Hand-over after the visit to a household-goods brand. They want a window cleaning robot under their own name, made complete by us. It clings to the pane by suction, walks on two round turning pads and sprays mist from two sides. Their customers live in flats with tall windows they can't safely reach from outside.

**Volume and price**
- 50,000 a year.
- Cost leaving our works: 45 euros at most, without adapter and remote.

**What it must do**
- Hold 2,800 Pa of suction on upright, wet glass.
- If the mains fails, stay on the glass for at least 20 minutes.
- Carry at least 40 ml of water and mist from two nozzles.
- Obey the brand's infrared remote when the robot is outside and the user is inside.
- Let the user lift it with one hand, and change the pads for washing without tools.

**Limits**
- At most 330 x 160 mm on the glass and 115 mm high.
- At most 1.35 kg with an empty tank.
- Rooms and balconies up to 40 °C, with spray and damp around it.
- 300 hours of work in its life.

**What it must fit**
- The brand's 24 V, 90 W adapter: 5.5 x 2.1 mm barrel plug, 9.5 mm long, with a 5/16-32 screw collar 10.5 mm across.
- Their 4 mm safety line. Its fixing on the robot must take 150 N along the body.

**Our side**
We are a plastics moulder with an assembly hall. Our presses take tools with two side slides at most. Assembly is by hand with power screwdrivers, so nothing may need skilled fitting at the line.

---

## What keeps it on the glass

At the mass limit, with a full tank, the robot weighs (1.35 + 0.046) × 9.81 = 13.7 N. Suction presses it on; only cloth friction stops it sliding. To walk, one pad grips as a pivot while its drive swings the body, and the other scrubs. Then they swap. So one pad must be able to carry everything.

A separate suction cup between the pads is the first idea. A 60 mm cup gives 0.0028 m² × 2,800 Pa = 8 N, less than the weight, and already shrinks the pads to 135 mm within 330 mm. I draw the air through the pads instead.

Each pad is 145 mm across and touches the glass in a band from about 117 to 134 mm. Taking 128 mm as the sealing circle, each presses with 0.0129 × 2,800 = 36 N. For the weight alone, one pad then needs a friction of 13.7 / 36 = 0.38. A 160 mm pad would press with 45 N, but scrubbing at a friction of 0.5 would take 45 × 0.5 × 0.07 = 1.6 N m, against 1.1 N m here. That asks for a larger motor, so 145 mm stays. The axes stand 146 mm apart, which leaves 1 mm between the pads.

## One fan for two pads

Two fans would mean two fast motors and drivers, which 45 euros won't carry. One fan sits in the middle. Air passes six 12 mm holes in each disc, a window in the floor and a shared chamber. A foam ring with a PTFE face seals each turning disc: 745 mm² at 8 kPa presses with 6 N.

The 68 mm impeller runs at 22,000 rpm, a tip speed of 78 m/s. I estimate 3,300 Pa at 5 l/s, still to be tested; the controller holds 2,800 Pa. The brushless motor stands up into the grip, which uses height that the hand needs anyway. Its face may reach about 107 °C in a 40 °C room, so the fan's top is polycarbonate; the cooler bowl is ABS. Air leaves by slots in the floor and in the grip.

## Turning the pads

Scrubbing takes 36 × 0.5 × 0.063 = 1.13 N m, plus 0.03 for the seal. An upright motor over its gears would reach about 28 + 20 + 47 = 95 mm above the glass over each pad, and stand where the main board should lie. A single worm stage of 125:1 at module 0.6 needs a 75 mm wheel, where battery and motor should lie. So the motor lies flat beside the axis and drives three stages:

- a two-start brass worm on a 32-tooth acetal wheel, 16:1
- 13 to 36 teeth, module 0.8
- 12 to 34 teeth, module 1

That makes 125.5:1. The brushed motor gives 0.016 N m at 8,800 rpm; at 60 per cent efficiency the disc gets 1.2 N m at 70 rpm. The bridge's current limit allows about 2 N m, which is the design load for everything downstream.

The step gear and output wheel are sintered steel: at 100,000 of each a year the teeth come from the press without cutting. The output shaft runs in ball bearings 23 mm apart. With the weight acting at the glass, 22 mm below the lower one, that bearing sees about 27 N; the gear adds up to 54 N at 2 N m. There is no encoder: a gyro measures the swing, an accelerometer in the same chip shows which way is down, and the motor current shows a frame.

## Pads that come off by hand

The cloth is stretched over a polypropylene holder, and 30 small studs bite into its foam. Six hooks snap into the disc inside the air seal, so their slots don't leak. The disc is ABS moulded over a sintered stainless hub, which takes the torque from the shaft's flats.

## Water on both sides

A flat tank bridges the fan from side to side and holds 46 ml. One pump and hoses would feed both nozzles, but adds a motor and joints that can leak. Instead each nozzle clamps a piezo mesh disc against the tank, and felt carries water to it whichever way the robot hangs. The lid is welded on; a membrane lets air in.

## Shell, base and grip

Shell, base, grip neck and grip cap are ABS mouldings, and no tool has more than two slides. The base carries the drives, fan, tank, battery and main board, so the hall builds from above and the shell closes it. Six screws from below hold the shell.

The grip's rim is 107 x 62 mm and overhangs its foot by about 9 mm for the fingers. The safety line passes an eye 5.5 mm wide in the shell, under a bar of about 30 mm². At 150 N its mean shear is 150 / (2 × 30) = 2.5 MPa. Bending across the eye governs: with a section modulus of about 25 mm³ it reaches at most 150 × 5.5 / (4 × 25) = 8 MPa, where ABS yields at about 40.

## Power, leads and the far side of the pane

At work the fan takes 40 W, the scrubbing disc 22, the swinging disc 8, mist and logic 4: 74 W. Charging adds up to 6 W and gives way first; then the disc drives are held back, never the fan.

If the mains fails the discs stop and a 14.8 V, 0.65 Ah pack runs the fan at about 1,900 Pa. Both pads then hold with 49 N, which needs a friction of 0.28. Twenty minutes at 20 W take 6.7 of 9.6 Wh.

A second infrared receiver looks through a clear window in the floor between the pads, for when the user is behind the glass. Ten leads end in plugs on the main board, and none crosses a turning joint. The boards come varnished against damp, with the sockets, the switch and the pressure sensor's port kept clear.

## Order of assembly and service

1. Socket, remote window and pane board go into the base.
2. The two finished drives, the chamber cover and the fan follow. The impeller is balanced on its motor first.
3. The tank, welded shut with its felts inside, the battery and the main board go on top, and the leads are plugged in.
4. The shell, with grip, button and speaker fitted, is plugged in and screwed down, and the filler plug is pushed in.
5. Seals, discs and pads go on from below.

For service, the pads and the filler plug come off by hand, and six screws free the shell. The main board and its leads then lie open; the battery comes out after the board.

## Check against the brief

- **Suction, 2,800 Pa:** to be tested; the estimate leaves 500 Pa in hand.
- **Hold on wet glass:** to be tested. This is the main risk. With the body level, a pivoting pad carries the weight and also a moment of 11.2 × 0.073 = 0.8 N m at the expected 1.1 kg. That takes a friction near 0.5, before any torque from the scrubbing pad. That pad is pressed just as hard, so the step works only if a sliding cloth rubs clearly less than a still one grips. If both torques add up, the pivot needs 2.0 / (36 × 0.063) = 0.88 for them alone, far above the 0.5 assumed for scrubbing; the controller therefore turns the scrubbing pad so that its drag lifts the body, which leaves 1.13 − 0.8 = 0.3 N m on the pivot. Seen from the robot's side of the glass, a pad scrubbing on the right turns clockwise and one on the left anticlockwise; the accelerometer tells the controller which is which. With the body upright the full 1.13 N m remains and takes, with the weight, a friction of about 0.6. At the 0.5 assumed for scrubbing the pivot would slip, so this stays open: the cloth must become one that grips above 0.6 at rest and rubs at 0.5 or less, or a valve, which isn't in the model yet, must give the scrubbing pad less suction. The test must then show that the pivot holds.
- **20 minutes without mains:** met on energy with a full pack, 6.7 of 9.6 Wh; the hold at the lower suction is to be tested. After one such failure the 2.9 Wh left last under 9 minutes, so the controller refuses a start until the charger reports a full pack, which a test must still show; from empty, 0.65 Ah at 0.36 A and the slow finish cost the user about 2.5 hours.
- **Water and nozzles:** met, 46 ml against 40, and two nozzles. Felt feed in all positions is to be tested.
- **Remote from both sides:** provided for; range through the glass is to be tested.
- **One-hand lift, pads without tools:** the grip and snap hooks provide both. A hook should let go at about 25 N, so the pad must be peeled, not pulled straight; to be tested.
- **Size:** met, 291 x 145 x 102 mm against 330 x 160 x 115.
- **Mass:** estimated at 1.1 kg against 1.35; to be weighed.
- **40 °C, spray and damp:** to be tested, above all the fan motor's temperature and that of the ABS shell and grip neck, 2 mm from its can; if they soften, their opening must grow.
- **300 hours:** to be tested. The discs make 70 × 60 × 300 = 1.3 million turns at most. The sintered teeth aren't hardened, the acetal pinion makes 10 million turns, and the disc motors have brushes. Whatever wears out early must change: hardened gears, a wider pinion or brushless motors.
- **Adapter and plug:** met, 74 W at work; the power limit acts at 3.6 A, which is 86 W of the adapter's 90. The 5.5 x 2.1 mm socket is 9.7 mm deep for the 9.5 mm plug and has the 5/16-32 thread, in a mouth of 11.2 mm for the 10.5 mm collar.
- **Safety line, 150 N:** met at the bar, 8 MPa against about 40; the path on through shell and screws is to be tested. A hard fall of 1.5 m may give 500 N, so a drop test must prove bar, shell and screws.
- **45 euros:** not costed; the parts must be priced and the press and assembly times worked out, which will also show whether we can make 50,000 a year. One fan, brushed disc motors, sintered gears and no encoders serve it.
- **Two slides, hand assembly:** met, with two slides each for the tank and the grip neck and fewer elsewhere; balancing, welding, and pressing and bonding the worms and bearings are done on fixtures before the line.

The drive's margin is thin: 1.2 N m against 1.16, on an assumed efficiency, so it isn't shown to be enough. A stickier cloth takes the motor past its rating, and at a friction of about 0.87 into its current limit. Efficiency and cloth friction must be measured before release; if the drive falls short, a stronger disc motor is needed. With the body level and the scrubbing pad turning the wrong way, the pivot's drive may have to carry 0.8 + 1.16 = 2.0 N m, which is that limit; the pad turned the right way leaves it 0.3 N m.

design.py (build123d, millimetres) builds the pieces and their assembly, and ends with product, the parts list, where each made piece names the folder of its shop programs. Its other words: bodies: what moves as one, the first standing still; joins: how the copies of a body hold; joints: a tree, each at 0 in the pose drawn; holds_by: the pair that keeps a setting, or hand, or load; stops: copies that meet at the end of a range; couples: gears, screws, belts and cables; followers: pushed along until they touch; cables: drawn only; order: each copy with the way it comes from, and how far; show: about six seconds of the product at work; stands: false if it is held, hung or bolted down; mounted: what a wall, door or bench holds; yearly: how many are made in a year; spec: the ratings, loads, sizes and flows of such a product; drives: what moves each axis. Part 1 of 3:

FILE: design.py
"""Twin-disc window cleaning robot: 2,800 Pa, two mist nozzles, 24 V."""

import functools
import math

from build123d import *


# ---- Body. A plan is: half length, half width in the middle, end radius, corner radius, angle where the two meet
DISC_X = 73
BODY = (131, 60.5, 170, 52, 6.5)
FLOOR_Z, FOOT_Z, SEAM_Z, CREASE_Z, CROWN_Z = 19.5, 26.5, 37.5, 54, 78
FLOOR_IN, FOOT_IN, CREASE_IN, CHAMFER = 13, 1, 1.4, 29
CROWN_R, BLEND = (630, 410), 2.5  # along and across; the radius at its edge
WALL, PLATE, RIB, LUG, DRAFT = 2.2, 2, 1.3, 1.5, 1
LIP, LIP_H = 1.1, 2.5  # the base's lip inside the shell
PILOT, CLEAR, BOSS = 2.3, 3.3, 6  # for 2.9 mm thread-forming screws
SHELL_SCREWS = [(118, -20), (-118, 20), (34, 44), (35.5, -44), (-2, 47), (15, -47)]
TOWER_Z, TOWER_BORE, PILOT_Z = 56, 6.4, 64.3  # the shell's pilots reach PILOT_Z at least, past the screws' tips
FLOOR_VENTS, VENT_SLOT = [(0, -32, 9), (-25, 38, 4)], (4.2, 2, 13)  # x, y, count; pitch, width, length
WINDOW_AT, WINDOW, WINDOW_FLANGE = (0, 36), (15, 9), 1.3  # between the pads: the remote and the lamps work through the pane
PANE_BOARD, PANE_BOARD_Z, PANE_SCREWS = (-7, 19, 23, 41), 27.8, [(-3, 27), (15, 27)]  # from x, to x, from y, to y; its parts hang under it
PRY_NOTCH = (9, 0.6)  # in the seam on the far side; it also clears the shell's gate

# ---- Grip
GRIP = (53.5, 31, 43, 24.5, 17)
SEAT_Z, RIM_Z, RIM_TOP, CAP_Z = 75.5, 94.5, 100.6, 99.2
NECK = [(SEAT_Z, 9.5), (78.5, 9.2), (81.5, 8.3), (84.5, 6.6), (88, 3.9), (91.5, 1.6), (RIM_Z, 0.4)]  # height, inset
CAP_IN, CAP_CROWN, CAP_R = 6.7, 101.7, (1500, 400)
EXHAUST = (35, 2.4, 88.8)  # width, height, z
NECK_OPENING = (46, 32)
GRIP_SCREWS, GRIP_BOSS_Z = [(x, y) for x in (-32, 32) for y in (-8, 8)], 88
CAP_STUB = (21, 0)  # the cap is gated through this stub

# ---- Controls and openings
BUTTON_X, BUTTON_D, RING_D, BUTTON_PROUD = 80, 19.8, 22.4, 0.3
INLAY_X, INLAY_W, INLAY_T = 49.5, 19.4, 1.3
INLAY_STUB = (63, 3, 72)  # the inlay is gated through this stub
COLLAR_Z, FLANGE, STROKE, ROCK = 68.5, 1.2, 1.1, 3  # the ring's bore widens by ROCK degrees, so that a button pressed at its edge tips freely
KEY_BOARD_Z, BOARD_T, SWITCH_H, PRELOAD = 61.4, 1.6, 5, 0.2  # at rest the button holds the switch in by PRELOAD
KEY_BOARD = (52, 90, 21)  # from x, to x, half width
KEY_BOARD_SCREWS = [(BUTTON_X, -17), (BUTTON_X, 17)]
SOUND_X, SOUND_D, SOUND_PITCH = -105.5, 1.2, 3.3
SPEAKER_D, SPEAKER_H, SPEAKER_Z = 20, 4, 64.5
EYE_X, EYE_W, EYE_Z = 113.5, 5.5, (52.7, 61.8)  # the eye for the safety line
EYE_BAR = [(118, 58.2), (118.1, 61.6), (118.7, 62.8), (120, 63.4), (121.5, 63.6), (123.2, 66), (128, 66), (128, 58.2)]
EYE_ROOF = [(120.5, 58.3), (125.5, EYE_Z[1] + 0.2)]  # the bar's underside rises to the mouth
TAB_R, TAB_TOP, SOCKET_Z, SOCKET_MOUTH = 11, 47.5, 40.8, 11.2  # the mouth takes the plug's 10.5 mm screw collar
SOCKET_X, SOCKET_NECK, SOCKET_FLAT = 125.1, 8, 3.5  # the seat of the socket's flange; its thread, and the flat that keeps it from turning
SOCKET_FRONT, SOCKET_BACK, SOCKET_TAGS = 5.2, -5.7, (2, 3.5)  # from the seat; the tags' offset and length
NOZZLE_X, NOZZLE_Z, NOZZLE_R, NOZZLE_LOW = -30.5, 39.5, 10.7, 11.3
CONE_R, CONE_DEEP, JET_R = 9.5, 6, 2
NOZZLE_SCREWS, NOZZLE_FLANGE = [(-13.7, 6), (13.7, -6)], (-5.7, -7.5)  # the flange's front and back
MIST_D, MIST_T, MIST_Z = 16, 0.8, -7.9  # the piezo mesh disc
PORT_D, PORT_Z, PAD_Z = 10, -9.9, -11.2  # the tank's port behind the mesh, its O-ring's seat, and the pad round it

# ---- Discs
CLOTH_D, CLOTH_T, CLOTH_HOLE, HEM_HOLE, HEM_SLOPE = 145, 4, 82, 95, 16
HOLDER_RIM, HOLDER_T = 3, 1.8
LAND_R, RELIEF = 59, (53, HOLDER_RIM / 2)  # the cloth seals outside LAND_R, on a circle of 128; further in it stands clear of the glass
STUDS = (30, 63, 0.9, 1.6)  # count, radius, tip, height: they bite into the cloth's foam and drive it, 1.1 N each at 2 N m
EDGE_Z = CLOTH_T + HOLDER_RIM / 2  # the middle of the holder's bead
EDGE_R = CLOTH_D / 2 - EDGE_Z
DISC_Z, DISC_R, HUB_Z, HUB_D, GUIDE_Z = 14, 45, 7.5, 19.5, 8.6
HUB_END_D, HUB_HEX, HUB_HEX_H = 11.5, 14, 5  # the metal hub in the disc: its hexagon presses the ABS with 12 MPa at 2 N m
SNAPS, SNAP_R, SNAP_W, SNAP_T, SNAP_SLOT = 6, 32, 8, 1.2, 3.2  # the hooks stand inside the seal, so that their slots don't leak
BARB, RELEASE = 1, 60  # the barb's back slopes, so that each hook lets go at about 25 N and the pad peels off by hand
AIR_HOLES = (6, 12, 22)  # count, diameter, radius
SEAL_R, SEAL_T, SEAL_FACE_T, SEAL_WALL_Z = (38, 41), 4, 0.5, 17.6  # soft foam, 8 kPa when squeezed by a quarter, presses a PTFE face with 6 N

# ---- Disc drive, about its output axis, with the motor along x
MOTOR_D, MOTOR_L, MOTOR_X, MOTOR_Y, MOTOR_Z = 27.7, 47, 17, 35, 36.5
MOTOR_SHAFT, MOTOR_SHAFT_L, MOTOR_BOSS, MOTOR_SCREWS, MOTOR_WALL = 3, 25.7, 10, 8, 2.5
WORM_MODULE, FINE, COARSE, PRESSURE, BACKLASH = 0.6, 0.8, 1, 20, 0.08  # modules, pressure angle, thinning of each tooth
WORM_D, WORM_L, WORM_BORE, STARTS, WORM_NECK = 6.2, 10, 2.98, 2, (4.6, 2.5)  # pitch diameter, length, a press fit on the motor; the neck bears on the tip bearing
WHEEL_TEETH, PINION_TEETH, STEP_TEETH, LAST_TEETH, OUTPUT_TEETH, SHIFT = 32, 13, 36, 12, 34, 0.35  # both pinions are shifted
WHEEL_W, PINION_W, STEP_W, OUTPUT_W, OUTPUT_HOLES = 6, 7.6, 7, 6.5, (6, 6, 10.3)  # the holes lighten the wheel: count, diameter, radius
STEP_HOLES = (8, 3.6, 10)
WHEEL_X, OUTPUT_Z, STEP_Z = 32, 32, 39.9
TRAY_Z, COVER_Z, CASE_WALL, GEAR_GAP = 28, 47.7, 1.6, 0.7
PIN_D, PIN_L, PIN_Z = 2.97, 23, 27  # 3 d8: the running clearance comes off the pin
BUSH, STEP_BORE = (3, 6.02, 4), 6  # oiled bronze, r6 outside, pressed into each end of the step gear's sized H7 bore, where it closes to H7
BEARINGS = {"Lower": (8, 16, 5), "Upper": (5, 11, 5), "Tip": (3, 7, 3)}  # 688-2RS, 685-2RS, 683-2Z
CRUSH = 0.08  # the output bearings' seats have twelve flats that crush as they are pressed in
LOWER, UPPER, TIP = BEARINGS.values()
BEARING_Z, SPIGOT_D = (FLOOR_Z, COVER_Z - UPPER[2]), 20
TIP_X = WHEEL_X + WORM_L / 2 + WORM_NECK[1]
TIP_SEAT = 2.98  # the end of the motor's shaft, with room for the retaining compound that holds the tip bearing
SHAFT_Z, SHAFT_END_D, COLLAR_D, END_FLATS, WHEEL_FLATS, END_PLAY = HUB_Z + 0.5, 7.9, 10, 5.5, 8.5, 0.2
CASE_LUGS = [((-17, -17), (-13, -13)), ((17.5, -17), (14, -12)), ((44, 11.3), (37, 9)), ((-20, 14), (-15, 10.5))]  # screw, root
WORM_BOX = [(MOTOR_X - 1, 23), (43.2, 23), (43.2, 39.4), (24, 47), (MOTOR_X - 1, 47)]
CASE_POST = (33, 36)  # carries a corner of the main board

HELIX = math.degrees(math.asin(STARTS * WORM_MODULE / WORM_D))
WORM_PITCH = math.pi * WORM_MODULE / math.cos(math.radians(HELIX))
LEAD = STARTS * WORM_PITCH
WHEEL_R = WHEEL_TEETH * WORM_PITCH / (2 * math.pi)
FINE_CENTRES = FINE * ((PINION_TEETH + STEP_TEETH) / 2 + SHIFT)
COARSE_CENTRES = COARSE * ((LAST_TEETH + OUTPUT_TEETH) / 2 + SHIFT)
WHEEL_AT = Vector(WHEEL_X, MOTOR_Y - WORM_D / 2 - WHEEL_R)
STEP_AT = (WHEEL_AT.normalized() * COARSE_CENTRES).rotate(Axis.Z, -math.degrees(math.acos(
    (WHEEL_AT.length ** 2 + COARSE_CENTRES ** 2 - FINE_CENTRES ** 2) / (2 * WHEEL_AT.length * COARSE_CENTRES))))
DRIVES = {"A": Pos(-DISC_X, 0, 0) * Rot(0, 0, 180), "B": Pos(DISC_X, 0, 0)}

# ---- Vacuum chamber and fan
CHAMBER, CHAMBER_Z, GASKET_T, SQUEEZE = (95, 40, 8), 30, 2, 0.6
CHAMBER_SCREWS = [(x, y) for x in (-24, 24) for y in (-24.5, 24.5)]
INLET_D, INLET_GASKET, GASKET_GROWS = 24, (14, 19), (1, -2.2)
TAP_AT, TAP_D, TAP_Z, SLEEVE_Z, SLEEVE_L = (44.5, 12.5), 7.4, 49.5, 41, 6  # the tower that holds the pressure sensor's sleeve
PEG_AT, PEG_D, PEG_Z = (46.5, 3.3), 2, 59  # it enters the main board before the sensor's port meets the sleeve
BOWL_Z, BOWL_FLOOR, BOWL_TOP, FAN_Z, FAN_WALL = 33.4, 34.9, 42, 51, 1.8
TONGUE_R, VOLUTE_GROWS, TONGUE = 36, 8, (-35, 15)  # the volute's first radius, its growth in one turn, and the tip of its tongue
DUCT_END, SHUT_OFF = (-50, 28), 4  # the outer corner of the diffuser, which blows away from the boards; the lean of its mouth, where the mould's halves meet
FAN_SCREWS, FAN_DOWELS, DOWEL_D = [(-12, 42), (23.5, 38.5), (25, -40.5), (2, -48.3)], [(-25, 34), (42, -17)], 2.5
FAN_MOTOR, FAN_SHAFT, FAN_PCD = (28, 36), 3, 19
IMPELLER_D, IMPELLER_Z, IMPELLER_T, IMPELLER_HUB_Z, BALANCE_RING = 68, 44.5, 1.4, 39, (28, 29.4, 1)
EYE_R, EYE_GAP, SHROUD_Z, BLADES, BLADE_ANGLES = 11.5, 0.4, (37.6, 40.5), 11, (30, 45)  # the blades' angles to the tangent, at the eye and at the rim
WELD_R, WELD_D = 24, 1.8  # a stud on each blade centres the shroud in a stepped hole, and is welded into it as a shear joint
WELD_SHEAR, WELD_SINK = 0.3, 0.5  # what melts, and how far the shroud then sinks to the blades

# ---- Tank, battery, main board
TANK_X, TANK_Z, TANK_TOP, TANK_WALL = (-67, -15.5), 52, 63, 1.5  # it bridges the fan from nozzle to nozzle, and holds 46 ml
TANK_SIDE, SUMP, SUMP_Z = -11.5, (18, 9.3), 31.5  # its sides, from the nozzles' faces; the width and depth of the sump behind each nozzle
SLIDE_DRAFT = 4  # the tank's slides run along y, 3 degrees off the nozzles' axes
TANK_EARS = [((-10, -47.5), (-15, -45.5)), ((-72, 47.5), (-67, 46.5))]
RIDGE = (0.8, 0.25, 0.4)  # the lid's energy director: foot, tip, height
FELT_T, FELT_W, FELT_CORNER, WICK_D, WICK_T = 6, 12, 1, PORT_D - 0.2, 5
WICK_PEGS = [(x, y) for x in (-59, -31) for y in (-40, 0, 40)]
VENT_AT, VENT_HOLE, VENT_PATCH = (-45, -25), 2, (7.6, 0.3)  # lets air in as the water is used
FILLER_AT, FILLER_Z, FILLER_D, FILLER_BORE, STRAP = (-44, 36), 72.2, 13, 10, 19  # it lies behind the grip; the plug hangs on a strap
BATTERY, BATTERY_AT, BATTERY_PAD, PAD_CORNER = (54, 30, 22), (72, -40.5, 27), (36, 24, 2), 2
BATTERY_RIBS, BATTERY_STAYS = (60, 84), (66, 78)  # under it and over it
BOARD_Z = 53.5
BOARD = [(39, -24), (31, -24), (31, -35), (42, -35), (42, -40), (111, -40), (111, 40), (42, 40), (42, 35), (24, 35), (24, 24), (39, 24)]
BOARD_POSTS = [(36.5, -30.5), (35, 30), (107, -34)]
BOARD_SCREWS = [*BOARD_POSTS, (DISC_X + CASE_POST[0], CASE_POST[1])]
PLUGS = {"supply": (111, -11, 0), "battery": (95, -40, -90), "motor A": (39, -17.5, 180), "fan": (39, -6, 180), "speaker": (39, 9.2, 180), "motor B": (39, 17.5, 180),
         "mist near": (49, -40, -90), "mist far": (49, 40, 90), "keys": (66, 40, 90), "pane": (24, 29.5, 180)}  # a socket's mouth, and the way that it faces
KEY_PLUG, PANE_PLUG = (PLUGS["keys"][0], KEY_BOARD[2], 90), (-12.5, PANE_BOARD[3], 90)
SERIES = {"Molex Micro-Fit": (3, 3.3, 3.3, 2.5, 6, 6), "JST XH": (2.5, 3.4, 5.5, 3.55, 4.7, 2), "JST PH": (2, 4.4, 4.1, 2.85, 3.9, 2),
          "JST GH": (1.25, 3, 2, 1.8, 2, 2), "JST SH": (1, 1.5, 1.3, 1.45, 2.2, 2)}  # pitch, width beyond the pins, height, axis, reach, grip
PLUG_KINDS = {"Supply": ("Molex Micro-Fit", 2), "Battery": ("JST PH", 3), "Two-way": ("JST PH", 2), "Fan": ("JST XH", 4), "Speaker": ("JST GH", 2), "Ribbon": ("JST SH", 6)}
SENSOR, TUBE = (7, 3.5, 3.3, 10), (3, 5)  # the sensor's side, height, port and whole height; its sleeve's bore and outside

ON_BASE = (Align.CENTER, Align.CENTER, Align.MIN)
HANGING = (Align.CENTER, Align.CENTER, Align.MAX)
INSIDE_Z = FLOOR_Z + WALL


def tan(degrees):
    return math.tan(math.radians(degrees))


def polar(r, degrees):
    return Vector(r, 0).rotate(Axis.Z, degrees)


def centres(shape):
    """A plan's corner centre, and the radius of its side: hollow if positive."""
    half_l, half_w, end_r, corner_r, turn = shape
    corner = Vector(half_l - end_r, 0) + polar(end_r - corner_r, turn)
    rise = half_w - corner.Y
    return corner, (corner.X ** 2 + rise ** 2 - corner_r ** 2) / (2 * (corner_r - rise))


def plan(shape, z, inset):
    """Eight tangent arcs."""
    half_l, half_w, _, corner_r, turn = shape
    corner, side_r = centres(shape)
    first, last = polar(1, turn), ((Vector(0, half_w + side_r) - corner) * side_r).normalized()
    a, b, c = (corner + way * (corner_r - inset) for way in (first, (first + last).normalized(), last))
    at = lambda p, x, y: Vector(p.X * x, p.Y * y, z)
    arcs = [(at(a, s, -1), (s * (half_l - inset), 0, z), at(a, s, 1)) for s in (1, -1)]
    arcs += [(at(c, 1, s), (0, s * (half_w - inset), z), at(c, -1, s)) for s in (1, -1)]
    arcs += [(at(a, x, y), at(b, x, y), at(c, x, y)) for x in (1, -1) for y in (1, -1)]
    return Wire([Edge.make_three_point_arc(*points) for points in arcs])


def skin(shape, rows, ruled=True):
    """A solid through a plan at rows of height and inset."""
    return Solid.make_loft([plan(shape, z, inset) for z, inset in rows], ruled)


def dome(top, radii=CROWN_R, reach=(150, 80)):
    """All that lies under a crown."""
    drop = [[r * r / (2 * big) * k for k in (1, -1, 1)] for r, big in zip(reach, radii)]
    poles = [[((i - 1) * reach[0], (j - 1) * reach[1], top - drop[0][i] - drop[1][j]) for j in range(3)] for i in range(3)]
    return Solid.extrude(Face.make_bezier_surface(poles), (0, 0, -70))


def blended(body, radius):
    """Rounds the edge of a body's crown."""
    return body.fillet(radius, body.faces().sort_by(Axis.Z)[-1].edges())


def crown(x, y=0):
    return CROWN_Z - x * x / (2 * CROWN_R[0]) - y * y / (2 * CROWN_R[1])


def post(at, root, tip, d, draft=DRAFT):
    """A boss or core pin along z, d across at its tip."""
    plane = Plane((*tuple(at)[:2], root), x_dir=(1, 0, 0), z_dir=(0, 0, tip - root))
    if not draft:
        return Solid.make_cylinder(d / 2, abs(tip - root), plane)
    return Solid.make_cone(d / 2 + abs(tip - root) * tan(draft), d / 2, abs(tip - root), plane)


def pilot(at, mouth, floor):
    """The hole for a thread-forming screw."""
    return post(at, mouth, floor, PILOT + 0.08 - 2 * abs(floor - mouth) * tan(0.6), 0.6)


def drafted(outline, root, tip, draft=DRAFT):
    """A prism along z with the outline at its tip; the outline is a function of how far it is grown."""
    return Solid.make_loft([outline(abs(tip - root) * tan(draft)).moved(Pos(0, 0, root)), outline(0).moved(Pos(0, 0, tip))], True)


def polygon(points, grow=0.0, radius=0.0):
    """A convex outline, its points anticlockwise, moved out by grow and rounded."""
    points = [Vector(p) for p in points]
    out = [(b - a).normalized().cross(Vector(0, 0, 1)) for a, b in zip(points, points[1:] + points[:1])]
    wire = Wire.make_polygon([p + (m + n) * (grow / (1 + m.dot(n))) for p, m, n in zip(points, out[-1:] + out, out)])
    return Face(wire).fillet_2d(radius + grow, wire.vertices()).outer_wire() if radius else wire


def rib(x, y, root, tip, radius=0.0, draft=0.5):
    """A drafted block between two x and two y."""
    (x0, x1), (y0, y1) = sorted(x), sorted(y)
    return drafted(lambda grow: polygon([(x0, y0), (x1, y0), (x1, y1), (x0, y1)], grow, radius), root, tip, draft)


def span(middle, width):
    return middle - width / 2, middle + width / 2


def oval(a, b, r):
    a, b = Vector(a), Vector(b)
    along = (b - a).normalized() * r
    side = along.rotate(Axis.Z, -90)
    return Wire([Edge.make_line(a + side, b + side), Edge.make_three_point_arc(b + side, b + along, b - side),
                 Edge.make_line(b - side, a - side), Edge.make_three_point_arc(a - side, a - along, a + side)])


def lug(a, b, r, root, tip, draft=DRAFT):
    """A drafted pad or slot with round ends about a and b."""
    return drafted(lambda grow: oval(a, b, r + grow), root, tip, draft)


def section(*points):
    """A half section in radius and height, to revolve about z."""
    return Face(Wire.make_polygon([(r, 0, z) for r, z in points]))


def wall_ring(r0, r1, root, tip):
    """A round rib, drafted on both sides."""
    lean = abs(tip - root) * tan(DRAFT)
    return Solid.revolve(section((r0 - lean, root), (r1 + lean, root), (r1, tip), (r0, tip)), 360, Axis.Z)


def arch(r, low, front, back):
    """An arch about the origin, a little narrower at its foot, drafted toward its front."""
    def outline(grow):
        big, foot = r + grow, r + grow - low * tan(DRAFT)
        return Wire([Edge.make_three_point_arc((big, 0), (0, big), (-big, 0)),
                     *Wire.make_polygon([(-big, 0), (-foot, -low - grow), (foot, -low - grow), (big, 0)], close=False).edges()])
    return drafted(outline, back, front, 0.6)


def facing(origin, way):
    """A place on a wall: z points out of it and y up."""
    return Location(Plane(origin, x_dir=Vector(0, 0, 1).cross(Vector(way)), z_dir=way))


def nozzle_place(side):
    side_r = centres(BODY)[1]
    way = Vector(-NOZZLE_X / side_r, side * math.sqrt(1 - (NOZZLE_X / side_r) ** 2))
    return facing(Vector(0, side * (BODY[1] + side_r), NOZZLE_Z) - way * side_r, way)


NOZZLES = [nozzle_place(-1), nozzle_place(1)]
SHOULDER = centres(BODY)[0] + Vector(0, BODY[3])  # where the body is widest
END_WALL = facing((BODY[0], 0, 0), (1, 0, 0))
FILLER = Pos(*FILLER_AT, FILLER_Z)
PANE = Pos(0, 0, PANE_BOARD_Z + BOARD_T) * Rot(0, 180, 0)


# ---------------------------------------------------------------- housing

@functools.cache
def shell_body(depth):
    """The shell's outside, or the surface that lies so deep under it."""
    crease, top = CREASE_Z - depth * tan(CHAMFER / 2), CROWN_Z + 2
    rows = [(SEAM_Z - bool(depth), depth), (crease, CREASE_IN + depth), (top, CREASE_IN + depth + (top - crease) * tan(CHAMFER))]
    return blended((skin(BODY, rows) & dome(CROWN_Z - depth)).solid(), BLEND - depth / 2)


@functools.cache
def base_body(depth):
    """The base's outside, or the surface that lies so deep under it."""
    return skin(BODY, [(FLOOR_Z + depth, FLOOR_IN + 0.27 * depth), (FOOT_Z + 0.55 * depth, FOOT_IN + 0.95 * depth), (SEAM_Z + (LIP_H + 1) * bool(depth), 0.98 * depth)])


def wall_notches():
    """Where the nozzles pass the seam."""
    return [arch(NOZZLE_R + 0.2, NOZZLE_LOW + 0.2, 2, -4).moved(place) for place in NOZZLES]


def tab_arch(play):
    return arch(TAB_R + play, 3, 2, -4.5).moved(END_WALL * Pos(0, TAB_TOP - TAB_R, 0))


def neck_seat(grow=0.0):
    return skin(GRIP, [(SEAT_Z - grow, NECK[0][1] - 0.1 - grow), (CROWN_Z + 1, NECK[0][1] - 0.7 - grow)])


def inlay_outline(play):
    return lug((INLAY_X + INLAY_W / 2, 0), (BUTTON_X, 0), INLAY_W / 2 + play, CROWN_Z, COLLAR_Z, 0.5)


def button_hole():
    return post((BUTTON_X, 0), COLLAR_Z - 1, CROWN_Z, RING_D + 0.05, 0.6)


def socket_mouth(reach):
    """The way for the plug's collar, and the flatted hole for the socket's neck."""
    neck = post((0, 0), 0.5, -PLATE - 0.5, SOCKET_NECK + 0.1, 0) - rib((SOCKET_FLAT + 0.05, SOCKET_NECK), span(0, SOCKET_NECK), -4, 1, draft=0)
    return (post((0, 0), BODY[0] - SOCKET_X + reach, 0, SOCKET_MOUTH) + neck).moved(facing((SOCKET_X, 0, SOCKET_Z), (1, 0, 0)))


def filler_seat(grow=0.0):
    x, y = FILLER_AT
    return lug((x - 5, y), (x + STRAP - 4, y), FILLER_D / 2 + 2 + grow, CROWN_Z, FILLER_Z - grow, 3)


def across(*points):
    """A prism along y through points in x and z."""
    return Solid.extrude(Face(Wire.make_polygon([(x, -2 * EYE_W, z) for x, z in points])), (0, 4 * EYE_W, 0))


def eye_tunnel(grow=0.0, reach=25):
    """The line's way under the bar, from the end wall."""
    r, (low, high) = EYE_W / 2 + grow, EYE_Z
    tunnel = arch(r, high - low - EYE_W / 2 + grow, 0, -reach).moved(facing((EYE_X - grow, 0, low + EYE_W / 2), (-1, 0, 0)) * Rot(0, 0, 180))
    return tunnel if grow else tunnel - across((EYE_X - 1, EYE_BAR[0][1] - 0.1), *EYE_ROOF, (EYE_ROOF[1][0], CROWN_Z), (EYE_X - 1, CROWN_Z))


def eye_slot(grow=0.0):
    return rib((EYE_X - grow, EYE_BAR[3][0] + grow), span(0, EYE_W + 2 * grow), CROWN_Z, EYE_BAR[0][1] - 0.5 - grow, 1.5)


def make_shell():
    with BuildPart() as inner:  # what hangs from the ceiling
        add(skin(GRIP, [(SEAT_Z - WALL, 7.7), (CROWN_Z, 7.3)]))
        add(inlay_outline(1.5) - dome(CROWN_Z - WALL - INLAY_T + 0.2))
        add(post((BUTTON_X, 0), CROWN_Z, COLLAR_Z, RING_D + 3.4))
        add(post((SOUND_X, 0), CROWN_Z, SPEAKER_Z - 2, SPEAKER_D + 2.6))
        add(rib((EYE_X - 1.6, BODY[0] - 1), span(0, EYE_W + 3.4), CROWN_Z, EYE_Z[0] - 1.7, 1.5))
        add([post(at, CROWN_Z, TOWER_Z, BOSS, 0.5) for at in SHELL_SCREWS])
        add([post(at, CROWN_Z, KEY_BOARD_Z + BOARD_T, BOSS) for at in KEY_BOARD_SCREWS])
        add([rib(span(x, 1.1), (-42, -51), CROWN_Z, BATTERY_AT[2] + BATTERY[2] + BATTERY_PAD[2] - SQUEEZE) for x in BATTERY_STAYS])
        add(filler_seat(1.6))
        add(shell_body(WALL / 2), mode=Mode.INTERSECT)
    with BuildPart() as shell:
        add(shell_body(0))
        add(shell_body(WALL), mode=Mode.SUBTRACT)
        add(skin(BODY, [(SEAM_Z - 1, LIP - 0.08), (SEAM_Z + LIP_H + 0.2, LIP)]), mode=Mode.SUBTRACT)
        add(inner.solids())
        add([*wall_notches(), tab_arch(0.15)], mode=Mode.SUBTRACT)
        # the grip's seat
        add(neck_seat(), mode=Mode.SUBTRACT)
        with BuildSketch(Plane.XY.offset(SEAT_Z)):
            SlotOverall(*NECK_OPENING)
            with Locations(*GRIP_SCREWS):
                Circle(CLEAR / 2)
        extrude(amount=-WALL - 1, mode=Mode.SUBTRACT)
        # inlay, its window, and the button's hole with a keyway
        add(inlay_outline(0.1) - dome(CROWN_Z - INLAY_T), mode=Mode.SUBTRACT)
        add(rib((INLAY_X + 4.5, BUTTON_X - 14), span(0, 12), COLLAR_Z, CROWN_Z, 3), mode=Mode.SUBTRACT)
        add(button_hole(), mode=Mode.SUBTRACT)
        add(rib((BUTTON_X - 13.5, BUTTON_X - 10), span(0, 2.2), COLLAR_Z - 1, COLLAR_Z + 1.2), mode=Mode.SUBTRACT)
        # the speaker's seat and sound holes
        add(post((SOUND_X, 0), SPEAKER_Z - 3, SPEAKER_Z, SPEAKER_D + 0.15), mode=Mode.SUBTRACT)
        add(post((SOUND_X, 0), SPEAKER_Z - 1, CROWN_Z, SPEAKER_D - 3) & dome(CROWN_Z - WALL + 0.2), mode=Mode.SUBTRACT)
        with BuildSketch(Plane.XY.offset(SPEAKER_Z)):
            with Locations((SOUND_X, 0)):
                Circle(SOUND_D / 2)
                for radius, count in ((SOUND_PITCH, 6), (2 * SOUND_PITCH, 12)):
                    with PolarLocations(radius, count, 30):
                        Circle(SOUND_D / 2)
        extrude(amount=8, mode=Mode.SUBTRACT)
        # the eye for the safety line: its bar has 30 mm2 over 5.5, and sees 15 MPa under the 500 N of a fall of 1.5 m
        add([eye_slot() - across(*EYE_BAR) - across((EYE_BAR[0][0], 50), (128, 50), EYE_BAR[-1], EYE_BAR[0]), eye_tunnel()], mode=Mode.SUBTRACT)
        # the filler's seat, with holes for the tank's neck and the strap's anchor
        add([filler_seat(), *(post((x, 0), 1, -2, d).moved(FILLER) for x, d in ((0, FILLER_D + 0.8), (STRAP, 3.1)))], mode=Mode.SUBTRACT)
        add([pilot((x, y), TOWER_Z, max(PILOT_Z, crown(x, y) - WALL - (2.5 if abs(y) > 45 else 1))) for x, y in SHELL_SCREWS], mode=Mode.SUBTRACT)
        add([pilot(at, KEY_BOARD_Z + BOARD_T, crown(*at) - WALL) for at in KEY_BOARD_SCREWS], mode=Mode.SUBTRACT)
    return shell.part


def base_cores():
    """The hollows of the towers and posts, open from below."""
    posts = [(at, BOARD_Z) for at in BOARD_POSTS] + [(at, TANK_TOP - PLATE) for at, _ in TANK_EARS] + [(at, BOWL_TOP - PLATE) for at in FAN_SCREWS]
    return [(at, TOWER_Z - PLATE, TOWER_BORE) for at in SHELL_SCREWS] + [(at, top - 10, 4) for at, top in posts]


def chamber_outline(grow, root, tip, draft=DRAFT):
    return rib(span(0, CHAMBER[0] + 2 * grow), span(0, CHAMBER[1] + 2 * grow), root, tip, CHAMBER[2] + grow, draft)


def make_base():
    root, (bat_x, bat_y, bat_z) = FLOOR_Z + 1, BATTERY_AT
    with BuildPart() as inner:  # what stands on the floor
        add(chamber_outline(0, root, CHAMBER_Z - GASKET_T + SQUEEZE))
        add(chamber_outline(-PLATE, CHAMBER_Z, root - 1), mode=Mode.SUBTRACT)
        add([post(at, root, CHAMBER_Z, BOSS) for at in CHAMBER_SCREWS])
        add([post(at, root, TOWER_Z, TOWER_BORE + 3.2, 0.7) for at in SHELL_SCREWS])
        add([post(at, root, BOARD_Z, BOSS + 1, 0.7) for at in BOARD_POSTS])
        add([post(at, root, TANK_TOP - PLATE, BOSS + 1, 0.7) for at, _ in TANK_EARS])
        add([post(at, root, BOWL_TOP - PLATE, BOSS + 1, 0.7) for at in FAN_SCREWS])
        add([post(at, root, PANE_BOARD_Z, BOSS) for at in PANE_SCREWS])
        for place in DRIVES.values():
            add(post((0, 0), root, TRAY_Z, SPIGOT_D + 6.6).moved(place))
            add([post(at, root, TRAY_Z, BOSS).moved(place) for at, _ in CASE_LUGS])
            can = post((0, 0), -MOTOR_L, 0, MOTOR_D + 0.1, 0).moved(facing((MOTOR_X, MOTOR_Y, MOTOR_Z), (1, 0, 0)))
            add((rib(span(-18, 1.6), span(MOTOR_Y, 24), root, TRAY_Z) - can).moved(place))
        for x in BATTERY_RIBS:
            add(rib(span(x, RIB), (-22, -BODY[1] - 5), root, bat_z - BATTERY_PAD[2] + SQUEEZE))
            add([rib(span(x, RIB + 0.2), (bat_y + s * (BATTERY[1] / 2 + 0.3), bat_y + s * (BATTERY[1] / 2 + 3.7)), root, bat_z + 8) for s in (-1, 1)])
        add([rib((bat_x + s * (BATTERY[0] / 2 + 0.3), bat_x + s * (BATTERY[0] / 2 + 1.8)), span(bat_y, 8), root, bat_z + 8) for s in (-1, 1)])
        add(rib((SOCKET_X - PLATE + 0.06, SOCKET_X - 0.06), span(0, 16.4), root, SOCKET_Z + 6.5))
        add([rib((SOCKET_X - 1, BODY[0]), span(y, RIB), root, SEAM_Z + 2) for y in (-7.2, 7.2)])  # tie the socket's rib to the end wall
        add(skin(BODY, [(FLOOR_Z + 1.1, FLOOR_IN + 0.3), (FOOT_Z + 0.6, FOOT_IN + 1.1), (CROWN_Z, 1.1)]), mode=Mode.INTERSECT)
    with BuildPart() as tab:
        add(shell_body(0))
        add(skin(BODY, [(SEAM_Z - 1, WALL), (CREASE_Z, WALL - 0.3)]) & skin(BODY, [(SEAM_Z - 1, 0), (CREASE_Z, 0.5)]), mode=Mode.SUBTRACT)
        add(tab_arch(0), mode=Mode.INTERSECT)
    with BuildPart() as base:
        add(base_body(0))
        add(skin(BODY, [(SEAM_Z, LIP + 0.05), (SEAM_Z + LIP_H, LIP + 0.1)]))
        add(base_body(WALL), mode=Mode.SUBTRACT)
        add(wall_notches(), mode=Mode.SUBTRACT)
        add(tab.part)
        add(inner.solids())
        add(socket_mouth(1), mode=Mode.SUBTRACT)
        add(rib(span(SHOULDER.X, PRY_NOTCH[0]), span(SHOULDER.Y, 4), SEAM_Z + 0.1, SEAM_Z - PRY_NOTCH[1]) - skin(BODY, [(SEAM_Z - 1, LIP + 0.03), (SEAM_Z, LIP + 0.05), (SEAM_Z + LIP_H, LIP + 0.1)]), mode=Mode.SUBTRACT)
        for place in DRIVES.values():  # the seal's groove, the drive's seat and the air's window
            add([wall_ring(*span(r, RIB), root, SEAL_WALL_Z).moved(place) for r in (SEAL_R[0] - 1, SEAL_R[1] + 1)])
            add(post((0, 0), TRAY_Z + 1, FLOOR_Z - 1, SPIGOT_D + 0.05, 0.5).moved(place), mode=Mode.SUBTRACT)
            add(post((0, 0), TRAY_Z + 1, TRAY_Z - 1.2, SPIGOT_D + 4).moved(place), mode=Mode.SUBTRACT)
            add([pilot(at, TRAY_Z, INSIDE_Z - 0.4).moved(place) for at, _ in CASE_LUGS], mode=Mode.SUBTRACT)
            add(post((0, 0), FLOOR_Z - 1, INSIDE_Z + 1, 2 * SEAL_R[0] - 6, 0).moved(place) & chamber_outline(-PLATE - 0.4, CHAMBER_Z, 0, 0), mode=Mode.SUBTRACT)
        add([post(at, FLOOR_Z - 1, top, d, 0.7) for at, top, d in base_cores()], mode=Mode.SUBTRACT)
        add([post(at, TOWER_Z - 3, TOWER_Z, CLEAR, 0) for at in SHELL_SCREWS], mode=Mode.SUBTRACT)
        add([pilot(at, top + 10, top + 1.5) for at, top, d in base_cores() if d < TOWER_BORE], mode=Mode.SUBTRACT)
        add([pilot(at, CHAMBER_Z, INSIDE_Z - 0.4) for at in CHAMBER_SCREWS], mode=Mode.SUBTRACT)
        add([pilot(at, PANE_BOARD_Z, FLOOR_Z + 1.1) for at in PANE_SCREWS], mode=Mode.SUBTRACT)
        pitch, width, length = VENT_SLOT
        with BuildSketch(Plane.XY.offset(FLOOR_Z)):
            for x, y, count in FLOOR_VENTS:
                with Locations((x, y)), GridLocations(pitch, 0, count, 1):
                    SlotOverall(length, width, rotation=90)
            with Locations(WINDOW_AT):
                SlotOverall(WINDOW[0] + 0.15, WINDOW[1] + 0.15)
        extrude(amount=WALL, mode=Mode.SUBTRACT)
    return base.part


def make_remote_window():
    (length, width), flange = WINDOW, WINDOW_FLANGE
    ends = [(x, 0) for x in span(0, length - width)]
    with BuildPart() as window:
        add(lug(*ends, width / 2 - 0.04, INSIDE_Z, FLOOR_Z))
        add(lug(*ends, width / 2 + 1.3, INSIDE_Z, INSIDE_Z + flange))
        add(lug(*ends, width / 2 - 1.3, INSIDE_Z + flange, FLOOR_Z + 1.3), mode=Mode.SUBTRACT)
    return window.part


def neck_body(depth):
    return skin(GRIP, [(z, inset + depth) for z, inset in NECK], False)


def exhaust_slot(side, grow=0.0):
    width, height, z = EXHAUST
    ends = span(0, width - height)
    return lug((ends[0], 0), (ends[1], 0), height / 2 + grow, 35, 0, 0.5).moved(facing((side * 37, 0, z), (side, 0, 0)))


def make_grip_neck():
    with BuildPart() as room:
        add(neck_body(2.3))
        split(bisect_by=Plane.XY.offset(SEAT_Z + PLATE))
    with BuildPart() as neck:
        add(neck_body(0))
        add(skin(GRIP, [(RIM_Z, 1.6), (RIM_Z + 1, 1.65)]))
        add([room.part, skin(GRIP, [(RIM_Z, NECK[-1][1] + 2.3), (RIM_Z + 2, NECK[-1][1] + 2.25)])], mode=Mode.SUBTRACT)
        add([exhaust_slot(side) for side in (-1, 1)], mode=Mode.SUBTRACT)
        add([post(at, SEAT_Z + 1, GRIP_BOSS_Z, BOSS) for at in GRIP_SCREWS])
        add([post(at, SEAT_Z, GRIP_BOSS_Z, CLEAR - 0.1, 0.5) for at in GRIP_SCREWS], mode=Mode.SUBTRACT)
        with BuildSketch(Plane.XY.offset(SEAT_Z)):
            SlotOverall(*NECK_OPENING)
        extrude(amount=PLATE, mode=Mode.SUBTRACT)
    return neck.part


def make_grip_rim():
    ledge = CAP_Z - 2.4
    with BuildPart() as rim:
        add(skin(GRIP, [(RIM_Z, 0), (RIM_Z + 0.8, 0.03), (RIM_TOP, CAP_IN - 1)]))
        add(skin(GRIP, [(RIM_Z, 1.5), (RIM_Z + 1.2, 1.55)]), mode=Mode.SUBTRACT)
        add(skin(GRIP, [(RIM_Z + 1.2, 3.6), (ledge, 5.2)]), mode=Mode.SUBTRACT)
        add(skin(GRIP, [(ledge, 9), (CAP_Z, 9.05)]), mode=Mode.SUBTRACT)
        add(skin(GRIP, [(CAP_Z, CAP_IN - 0.05), (RIM_TOP, CAP_IN - 0.1)]), mode=Mode.SUBTRACT)
    return rim.part


def make_grip_cap():
    with BuildPart() as cap:
        add(skin(GRIP, [(CAP_Z, CAP_IN), (CAP_CROWN + 1, CAP_IN + 0.1)]))
        add(dome(CAP_CROWN, CAP_R, (60, 35)), mode=Mode.INTERSECT)
        fillet(cap.faces().sort_by(Axis.Z)[-1].edges(), 0.5)
        add([post(at, CAP_Z + 0.5, GRIP_BOSS_Z, BOSS - 0.2, 0.7) for at in GRIP_SCREWS])
        add([pilot(at, GRIP_BOSS_Z, CAP_Z) for at in GRIP_SCREWS], mode=Mode.SUBTRACT)
        add(post(CAP_STUB, CAP_Z + 0.5, GRIP_BOSS_Z, 2.2, 0.7))
    return cap.part


def make_inlay():
    with BuildPart() as inlay:
        add(inlay_outline(0))
        add(dome(CROWN_Z), mode=Mode.INTERSECT)
        add(dome(CROWN_Z - INLAY_T), mode=Mode.SUBTRACT)
        add(button_hole(), mode=Mode.SUBTRACT)
        add(post(INLAY_STUB, crown(INLAY_STUB[0]) - INLAY_T / 2, INLAY_STUB[2], 1.6))
    return inlay.part


def ring_keyway():
    return rib((BUTTON_X + 9, BUTTON_X + 11.7), span(0, 2.6), COLLAR_Z - PLATE - 1, COLLAR_Z + 0.4)


def make_light_ring():
    low = COLLAR_Z - PLATE
    with BuildPart() as ring:
        add(post((BUTTON_X, 0), COLLAR_Z - 0.5, CROWN_Z, RING_D - 0.05, 0.6))
        add(dome(CROWN_Z), mode=Mode.INTERSECT)
        add(post((BUTTON_X, 0), low, COLLAR_Z, RING_D + 4))
        add(rib((BUTTON_X - 12.6, BUTTON_X - 11), span(0, 2), COLLAR_Z - 0.5, COLLAR_Z + 1))
        add(post((BUTTON_X, 0), low, crown(BUTTON_X) + 2, BUTTON_D + 0.05, ROCK), mode=Mode.SUBTRACT)
        add(ring_keyway(), mode=Mode.SUBTRACT)
    return ring.part


def make_button():
    stop, board = COLLAR_Z - PLATE, KEY_BOARD_Z + BOARD_T
    with BuildPart() as button:
        add(post((BUTTON_X, 0), stop - FLANGE, CROWN_Z, BUTTON_D - 0.1, 0.6))
        add(dome(CROWN_Z + BUTTON_PROUD), mode=Mode.INTERSECT)
        add(post((BUTTON_X, 0), stop - FLANGE, stop, RING_D + 0.4))
        add(rib((BUTTON_X + 9, BUTTON_X + 10.9), span(0, 2), stop - 0.5, stop + STROKE + 0.4))
        add(post((BUTTON_X, 0), board, CROWN_Z, BUTTON_D - 3.1, 0.6) & dome(CROWN_Z - 1.4), mode=Mode.SUBTRACT)
        for sizes in ((5.2, 1), (1, 5.2)):  # the stem, a cross that stops on the switch's case
            add(rib(span(BUTTON_X, sizes[0]), span(0, sizes[1]), crown(BUTTON_X) - 0.8, board + SWITCH_H - PRELOAD))
    return button.part


# ---------------------------------------------------------------- discs

HEM_OUT = polar(1, 90 - HEM_SLOPE)
HEM_TOP = EDGE_Z + EDGE_Z / HEM_OUT.Y + (EDGE_R - HEM_HOLE / 2 - CLOTH_T) * tan(HEM_SLOPE)


def cloth_back(lower=0.0):
    """Radius and height along the cloth's face, from its opening out: on the holder, or so much lower."""
    shift = lower * tan(math.degrees(math.atan2(RELIEF[1], LAND_R - RELIEF[0])) / 2)
    high, low = CLOTH_T + RELIEF[1] - lower, CLOTH_T - lower
    return [(CLOTH_HOLE / 2 + CLOTH_T, high), (RELIEF[0] - shift, high), (LAND_R - shift, low), (EDGE_R, low)]


def face_inside():
    """The side of the cloth's face that lies on the holder, from its bound opening to the seam."""
    with BuildLine() as inside:
        Polyline(cloth_back())
        RadiusArc((EDGE_R, CLOTH_T), (EDGE_R + HOLDER_RIM / 2, EDGE_Z), -HOLDER_RIM / 2)
    return inside.line


def hem_inside():
    """The same of its hem, from the seam to the elastic edge."""
    bend, knee = Vector(EDGE_R, EDGE_Z) + HEM_OUT * HOLDER_RIM / 2, Vector(HEM_HOLE / 2 + CLOTH_T, HEM_TOP) - HEM_OUT * CLOTH_T
    with BuildLine() as inside:
        RadiusArc((EDGE_R + HOLDER_RIM / 2, EDGE_Z), bend, -HOLDER_RIM / 2)
        Line(bend, knee)
        RadiusArc(knee, (HEM_HOLE / 2, HEM_TOP), CLOTH_T)
    return inside.line


def make_cloth_face():
    inside = face_inside()
    with BuildPart() as face:  # the pile is drawn smooth
        with BuildSketch(Plane.XZ):
            with BuildLine():
                add(inside)
                Line((EDGE_R + HOLDER_RIM / 2, EDGE_Z), (CLOTH_D / 2, EDGE_Z))
                RadiusArc((CLOTH_D / 2, EDGE_Z), (EDGE_R, 0), EDGE_Z)
                Polyline(cloth_back(CLOTH_T))
                RadiusArc(cloth_back(CLOTH_T)[0], (CLOTH_HOLE / 2, EDGE_Z), CLOTH_T)
                Line((CLOTH_HOLE / 2, EDGE_Z), cloth_back()[0])
            make_face()
        revolve(axis=Axis.Z)
    return face.part


def make_cloth_hem():
    inside, shoulder = hem_inside(), Vector(EDGE_R, EDGE_Z) + HEM_OUT * EDGE_Z
    with BuildPart() as hem:
        with BuildSketch(Plane.XZ):
            with BuildLine():
                add(inside)
                Polyline((HEM_HOLE / 2, HEM_TOP), (HEM_HOLE / 2 + CLOTH_T, HEM_TOP), shoulder)
                RadiusArc(shoulder, (CLOTH_D / 2, EDGE_Z), EDGE_Z)
                Line((CLOTH_D / 2, EDGE_Z), (EDGE_R + HOLDER_RIM / 2, EDGE_Z))
            make_face()
        revolve(axis=Axis.Z)
    return hem.part


HOOK_Z = CLOTH_T + RELIEF[1] + 0.3
BARB_Z = DISC_Z + PLATE + BARB / tan(RELEASE)  # the barb's crest


def tapered(*levels):
    """A block through levels of: from x, to x, half width, z."""
    return Solid.make_loft([polygon([(x0, -w), (x1, -w), (x1, w), (x0, w)]).moved(Pos(0, 0, z)) for x0, x1, w, z in levels], True)


def make_holder_ring():
    r, wall, front, half = EDGE_R, CLOTH_HOLE / 2, SNAP_R + 0.1, SNAP_W / 2
    back, under, over = front + SNAP_T, cloth_back()[1:], cloth_back(-HOLDER_T)[1:]
    floor, (count, radius, tip, high) = over[0][1], STUDS
    with BuildPart() as hook:  # its tip tapers both ways, to find its slot
        add(tapered((front + 0.1, back + 0.15, half + 0.75, HOOK_Z), (front, back + 0.02, half + 0.04, DISC_Z + PLATE - 0.1),
                    (SNAP_R - BARB, back, half, BARB_Z), (SNAP_R + 0.4, back - 0.1, half - 2, BARB_Z + 1.8)))
    with BuildPart() as stay:  # under the hem
        add(rib((wall + 1, r), span(0, 1.2), CLOTH_T, HEM_TOP - CLOTH_T))
        revolve(section((0, floor - 1), *cloth_back(-0.8)[1:], (r, CLOTH_T + HOLDER_T + 1.1), (0, CLOTH_T + HOLDER_T + 1.1 + r * tan(HEM_SLOPE))), Axis.Z, mode=Mode.INTERSECT)
    with BuildPart() as ring:
        with BuildSketch(Plane.XZ):
            with Locations((r, EDGE_Z)):
                Circle(HOLDER_RIM / 2)
            Polygon((front + 0.7, under[0][1]), *under, *over[::-1], (wall + 1.9, floor), (wall + 1.75, DISC_Z),
                    (wall + 0.75, DISC_Z), (wall + 0.15, DISC_Z - 0.8), (wall + 0.05, floor), (front + 0.7, floor), align=None)  # the wall's top seals on the disc
        revolve(axis=Axis.Z)
        with PolarLocations(0, 2 * SNAPS, 90 / SNAPS):
            add(stay.part)
        with PolarLocations(0, SNAPS):
            add(hook.part)
        with PolarLocations(radius, count):
            add(post((0, 0), CLOTH_T + 0.2, CLOTH_T - high, tip, 12))
    return ring.part


def flatted(d, flats):
    with BuildSketch() as hole:
        Circle(d / 2)
        Rectangle(flats, d + 1, mode=Mode.INTERSECT)
    return hole.sketch


def hub_hexagon():
    with BuildSketch() as hexagon:
        RegularPolygon(HUB_HEX / 2, 6, major_radius=False)
        fillet(hexagon.vertices(), 1)
    return hexagon.sketch


def hub_bore():
    return flatted(SHAFT_END_D + 0.08, END_FLATS + 0.08)


def make_disc_hub():
    top = DISC_Z + PLATE
    with BuildPart() as hub:
        add(post((0, 0), HUB_Z, top, HUB_END_D, 0))
        extrude(Pos(0, 0, (HUB_Z + top) / 2) * hub_hexagon(), HUB_HEX_H / 2, both=True)
        extrude(Pos(0, 0, HUB_Z) * hub_bore(), top - HUB_Z, mode=Mode.SUBTRACT)
    return hub.part


def make_disc():
    top, guide = DISC_Z + PLATE, CLOTH_HOLE / 2 - 0.1
    with BuildPart() as disc:
        add(post((0, 0), top, DISC_Z, 2 * DISC_R))
        with PolarLocations(0, AIR_HOLES[0], 180 / AIR_HOLES[0]):
            add(rib((HUB_D / 2 - 1, guide - 1), span(0, RIB + 0.4), top - 1, HUB_Z + 0.2))
        revolve(section((HUB_D / 2 + 3, HUB_Z), (guide, HUB_Z), (guide, DISC_Z - 3.5)), Axis.Z, mode=Mode.SUBTRACT)  # the spokes deepen toward the hub
        revolve(section((guide - 1.85, top - 1), (guide + 0.1, top - 1), (guide, GUIDE_Z + 1.2), (guide - 1.1, GUIDE_Z), (guide - 1.7, GUIDE_Z)), Axis.Z)  # it centres the holder
        add(post((0, 0), top, HUB_Z, HUB_D))
        with BuildSketch(Plane.XY.offset(DISC_Z)):
            with PolarLocations(AIR_HOLES[2], AIR_HOLES[0]):
                Circle(AIR_HOLES[1] / 2)
            with PolarLocations(SNAP_R + SNAP_SLOT / 2, SNAPS):  # these slots hold and drive the holder's hooks
                Rectangle(SNAP_SLOT, SNAP_W + 0.6)
        extrude(amount=PLATE, mode=Mode.SUBTRACT)
        add([make_disc_hub(), post((0, 0), HUB_Z, top, HUB_END_D - 1, 0)], mode=Mode.SUBTRACT)
    return disc.part


def flat_ring(r0, r1, thickness):
    with BuildPart() as ring:
        with BuildSketch():
            Circle(r1)
            Circle(r0, mode=Mode.SUBTRACT)
        extrude(amount=thickness)
    return ring.part


def make_seal_foam():
    return flat_ring(*SEAL_R, SEAL_T)


def make_seal_face():
    return flat_ring(*SEAL_R, SEAL_FACE_T)


# ---------------------------------------------------------------- disc drive

def gear(module, teeth, shift=0.0, helix=0.0):
    """Involute teeth, the first on +x."""
    stretch = 1 / math.cos(math.radians(helix))
    angle, pitch = math.atan(tan(PRESSURE) * stretch), module * teeth * stretch / 2
    base, tip, root = pitch * math.cos(angle), pitch + module * (1 + shift), pitch - module * (1.25 - shift)
    involute = lambda a: math.tan(a) - a
    thick = module * stretch * (math.pi / 2 + 2 * shift * tan(PRESSURE)) - BACKLASH
    half = lambda r: math.degrees(thick / (2 * pitch) + involute(angle) - involute(math.acos(min(base / r, 1))))
    heel = root + 0.2 * module  # the gaps have round floors
    low, edges = max(base, heel + 0.1), []
    for k in range(teeth):
        at = lambda r, side, k=k: polar(r, 360 * k / teeth + side * half(r))
        foot = lambda side, k=k: polar(heel, 360 * k / teeth + side * (half(low) + 0.2))
        for side in (-1, 1):
            edges += [Edge.make_line(foot(side), at(low, side)), Edge.make_three_point_arc(at(low, side), at((low + tip) / 2, side), at(tip, side))]
        edges.append(Edge.make_three_point_arc(at(tip, -1), at(tip, 0), at(tip, 1)))
        edges.append(Edge.make_three_point_arc(foot(1), polar(root, 360 * (k + 0.5) / teeth), foot(-1, k + 1)))
    return Face(Wire(edges))


WORM_ROOT = WORM_PITCH / 2 - 2.5 * WORM_MODULE * tan(PRESSURE) + BACKLASH / 4  # the groove's width at its floor

def make_worm():
    """Right-handed, two starts; a groove crosses +x at z = 0."""
    root, out = WORM_D / 2 - 1.25 * WORM_MODULE, WORM_D / 2 + WORM_MODULE + 0.2
    mouth = WORM_ROOT / 2 + (out - root) * tan(PRESSURE)
    groove = Solid.sweep(section((root, -WORM_ROOT / 2), (out, -mouth), (out, mouth), (root, WORM_ROOT / 2)), Wire([Edge.make_helix(LEAD, LEAD, WORM_D / 2)]), is_frenet=True)
    with BuildPart() as worm:
        Cylinder(WORM_D / 2 + WORM_MODULE, WORM_L, rotation=(0, 0, 90))
        for k in range(-4, 4):
            add(groove.moved(Pos(0, 0, k * WORM_PITCH)), mode=Mode.SUBTRACT)
        add(post((0, 0), WORM_L / 2, WORM_L / 2 + WORM_NECK[1], WORM_NECK[0], 0))
        Hole(WORM_BORE / 2, WORM_L)
    return worm.part


def worm_wheel_body(rim):
    """The wheel's rim with its pinion, bore and pocket."""
    with BuildPart() as wheel:
        add(rim)
        extrude(gear(FINE, PINION_TEETH, SHIFT).moved(Pos(0, 0, WHEEL_W / 2)), PINION_W, dir=(0, 0, 1))
        Hole(PIN_D / 2 + 0.05, 3 * WHEEL_W)
        add(wall_ring(3.7, 6.8, -WHEEL_W / 2, WHEEL_W / 2 - 2.2), mode=Mode.SUBTRACT)
    return wheel.part


def make_worm_wheel():
    twist = math.degrees(WHEEL_W * tan(HELIX) / WHEEL_R)
    teeth = gear(WORM_MODULE, WHEEL_TEETH, helix=HELIX).moved(Pos(0, 0, -WHEEL_W / 2) * Rot(0, 0, -twist / 2))
    return worm_wheel_body(Solid.extrude_linear_with_rotation(teeth, (0, 0, 0), (0, 0, WHEEL_W), twist))


def lightening(holes, low, high):
    count, d, radius = holes
    return [post(polar(radius, 360 * k / count), low, high, d, 0) for k in range(count)]


def make_step_gear():
    with BuildPart() as step:
        extrude(gear(FINE, STEP_TEETH), STEP_W, dir=(0, 0, 1))
        add(lightening(STEP_HOLES, 0, STEP_W), mode=Mode.SUBTRACT)
        extrude(gear(COARSE, LAST_TEETH, SHIFT), STEP_Z - OUTPUT_Z, dir=(0, 0, -1))
        Hole(STEP_BORE / 2, STEP_Z)
    return step.part


def wheel_bore():
    return flatted(COLLAR_D - 0.03, WHEEL_FLATS - 0.03)


def make_output_wheel():
    with BuildPart() as wheel:
        extrude(gear(COARSE, OUTPUT_TEETH), OUTPUT_W, dir=(0, 0, 1))
        extrude(wheel_bore(), OUTPUT_W, mode=Mode.SUBTRACT)
        add(lightening(OUTPUT_HOLES, 0, OUTPUT_W), mode=Mode.SUBTRACT)
    return wheel.part


JOURNALS = (LOWER[0] + 0.005, UPPER[0] + 0.004)  # k5
COLLAR_Z0, COLLAR_Z1, SHOULDER_D = BEARING_Z[0] + LOWER[2] + END_PLAY, OUTPUT_Z + OUTPUT_W + 1.5, 6.6
SHAFT_STEPS = [(SHAFT_END_D, SHAFT_Z, BEARING_Z[0] - 1), (JOURNALS[0], BEARING_Z[0] - 1, COLLAR_Z0), (COLLAR_D, COLLAR_Z0, COLLAR_Z1),
               (SHOULDER_D, COLLAR_Z1, BEARING_Z[1]), (JOURNALS[1], BEARING_Z[1], COVER_Z)]  # diameter, from, to
SHAFT_FLATS = [(END_FLATS, SHAFT_Z, DISC_Z + PLATE), (WHEEL_FLATS, OUTPUT_Z, COLLAR_Z1)]  # hub and wheel stop where their flats end
SHAFT_CHAMFER, TAP_DEPTH, DRILL_DEPTH = 0.4, 7.5, 9.5


def make_output_shaft():
    with BuildPart() as shaft:
        for d, low, high in SHAFT_STEPS:
            with Locations((0, 0, low)):
                Cylinder(d / 2, high - low, align=ON_BASE)
        rims = shaft.edges().filter_by(GeomType.CIRCLE).group_by(Axis.Z)
        chamfer(rims[0] + rims[-1] + rims[-3].sort_by(SortBy.RADIUS)[-1:], SHAFT_CHAMFER)
        for flats, low, high in SHAFT_FLATS:
            with BuildSketch(Plane.XY.offset(low)):
                with GridLocations(flats + 2, 0, 2, 1):
                    Rectangle(2, COLLAR_D)
            extrude(amount=high - low, mode=Mode.SUBTRACT)
        tapped, drilled = SHAFT_Z + TAP_DEPTH, SHAFT_Z + DRILL_DEPTH  # M3
        revolve(section((0, SHAFT_Z), (1.5, SHAFT_Z), (1.5, tapped), (1.25, tapped), (1.25, drilled), (0, drilled + 1.25 / tan(59))), Axis.Z, mode=Mode.SUBTRACT)
    return shaft.part


def gear_room(grow, root, tip):
    """The room round the gears and the worm, grown by a wall."""
    lobes = [((0, 0), COARSE * (OUTPUT_TEETH + 2)), (STEP_AT, FINE * (STEP_TEETH + 2)), (WHEEL_AT, 2 * (WHEEL_R + WORM_MODULE))]
    box = drafted(lambda more: polygon(WORM_BOX, grow + more), root, tip, 0.7)
    return box.fuse(*(post(at, root, tip, d + 2 * (GEAR_GAP + grow), 0.7) for at, d in lobes)).solid()


def motor_room():
    """All behind the motor's face on its side of the case."""
    return Solid.make_box(40, 40, 40, Plane((MOTOR_X - 40, MOTOR_Y - MOTOR_D / 2 - 0.3, TRAY_Z - 10)))


def cover_opening():
    """The motor's room in the cover, with draft."""
    side = MOTOR_Y - MOTOR_D / 2 - 0.3
    return drafted(lambda grow: polygon([(-20, side - grow / 4), (MOTOR_X + 0.1 + grow, side - grow / 4), (MOTOR_X + 0.1 + grow, 60), (-20, 60)]), COVER_Z + 4, TRAY_Z, 3)


MOTOR_FACE = facing((MOTOR_X, MOTOR_Y, MOTOR_Z), (1, 0, 0))
MOTOR_HOLES = [((0, 0), MOTOR_BOSS + 0.1), ((-MOTOR_SCREWS, 0), 2.8), ((MOTOR_SCREWS, 0), 2.8)]


def bearing_seat(bearing, z):
    with BuildPart() as seat:
        with BuildSketch(Plane.XY.offset(z)):
            RegularPolygon((bearing[1] - CRUSH) / 2, 12, major_radius=False)
        extrude(amount=bearing[2])
    return seat.part


def tip_notch(r, way):
    """A round-ended notch on the worm's axis, open upward (1) or downward (-1)."""
    plane = Plane((TIP_X - 1.6, MOTOR_Y, MOTOR_Z), x_dir=(0, 1, 0), z_dir=(1, 0, 0))
    sides = Wire.make_polygon([(r, 0), (r + 0.1, 4 * way), (-r - 0.1, 4 * way), (-r, 0)], close=False)
    return Solid.extrude(plane * Face(Wire([Edge.make_three_point_arc((-r, 0), (0, -r * way), (r, 0)), *sides.edges()])), (TIP[2] + 2.3, 0, 0))


def make_gear_tray():
    top, seat = TRAY_Z + PLATE, BEARING_Z[0] + LOWER[2]
    with BuildPart() as tray:
        add(gear_room(-0.35, top, top + 1.5) + gear_room(0.1, top - 1, top))  # the lip that locates the cover
        add(gear_room(-1.6, top + 2, top), mode=Mode.SUBTRACT)
        add(gear_room(CASE_WALL + 0.2, top, TRAY_Z))
        add([lug(at, root, 4, top, TRAY_Z) for at, root in CASE_LUGS])
        add(rib((MOTOR_X - 1, MOTOR_X + MOTOR_WALL - 0.1), span(MOTOR_Y, 23.6), top - 1, COVER_Z - 0.3))
        add(motor_room(), mode=Mode.SUBTRACT)
        add(rib(span(TIP_X + TIP[2] / 2, TIP[2] - 0.7), span(MOTOR_Y, TIP[1] + 2.2), top - 1, MOTOR_Z + 1.5) - tip_notch(TIP[1] / 2 + 0.02, 1))  # the tip bearing's cradle
        add([post(at, -1, MOTOR_WALL + 0.5, d, 0).moved(MOTOR_FACE) for at, d in MOTOR_HOLES], mode=Mode.SUBTRACT)
        add(post((0, 0), top - 1, FLOOR_Z - 1.3, SPIGOT_D - 0.15, 0.5))
        add([post((0, 0), top, seat, LOWER[1] + 0.55), post((0, 0), seat, seat - 0.7, LOWER[1] - 0.3, 30)], mode=Mode.SUBTRACT)
        add(bearing_seat(LOWER, BEARING_Z[0]), mode=Mode.SUBTRACT)
        add(post((0, 0), FLOOR_Z - 2, seat, 13.5, 0), mode=Mode.SUBTRACT)
        for at, thrust in ((STEP_AT, OUTPUT_Z), (WHEEL_AT, MOTOR_Z - WHEEL_W / 2)):
            add([post(at, top - 1, thrust, 6.6), post(at, top - 1, PIN_Z - 1.6, 6.6)])
            add(post(at, thrust, PIN_Z, PIN_D - 0.03, 0), mode=Mode.SUBTRACT)
        add([post(at, TRAY_Z, top, CLEAR, 0) for at, _ in CASE_LUGS], mode=Mode.SUBTRACT)
    return tray.part
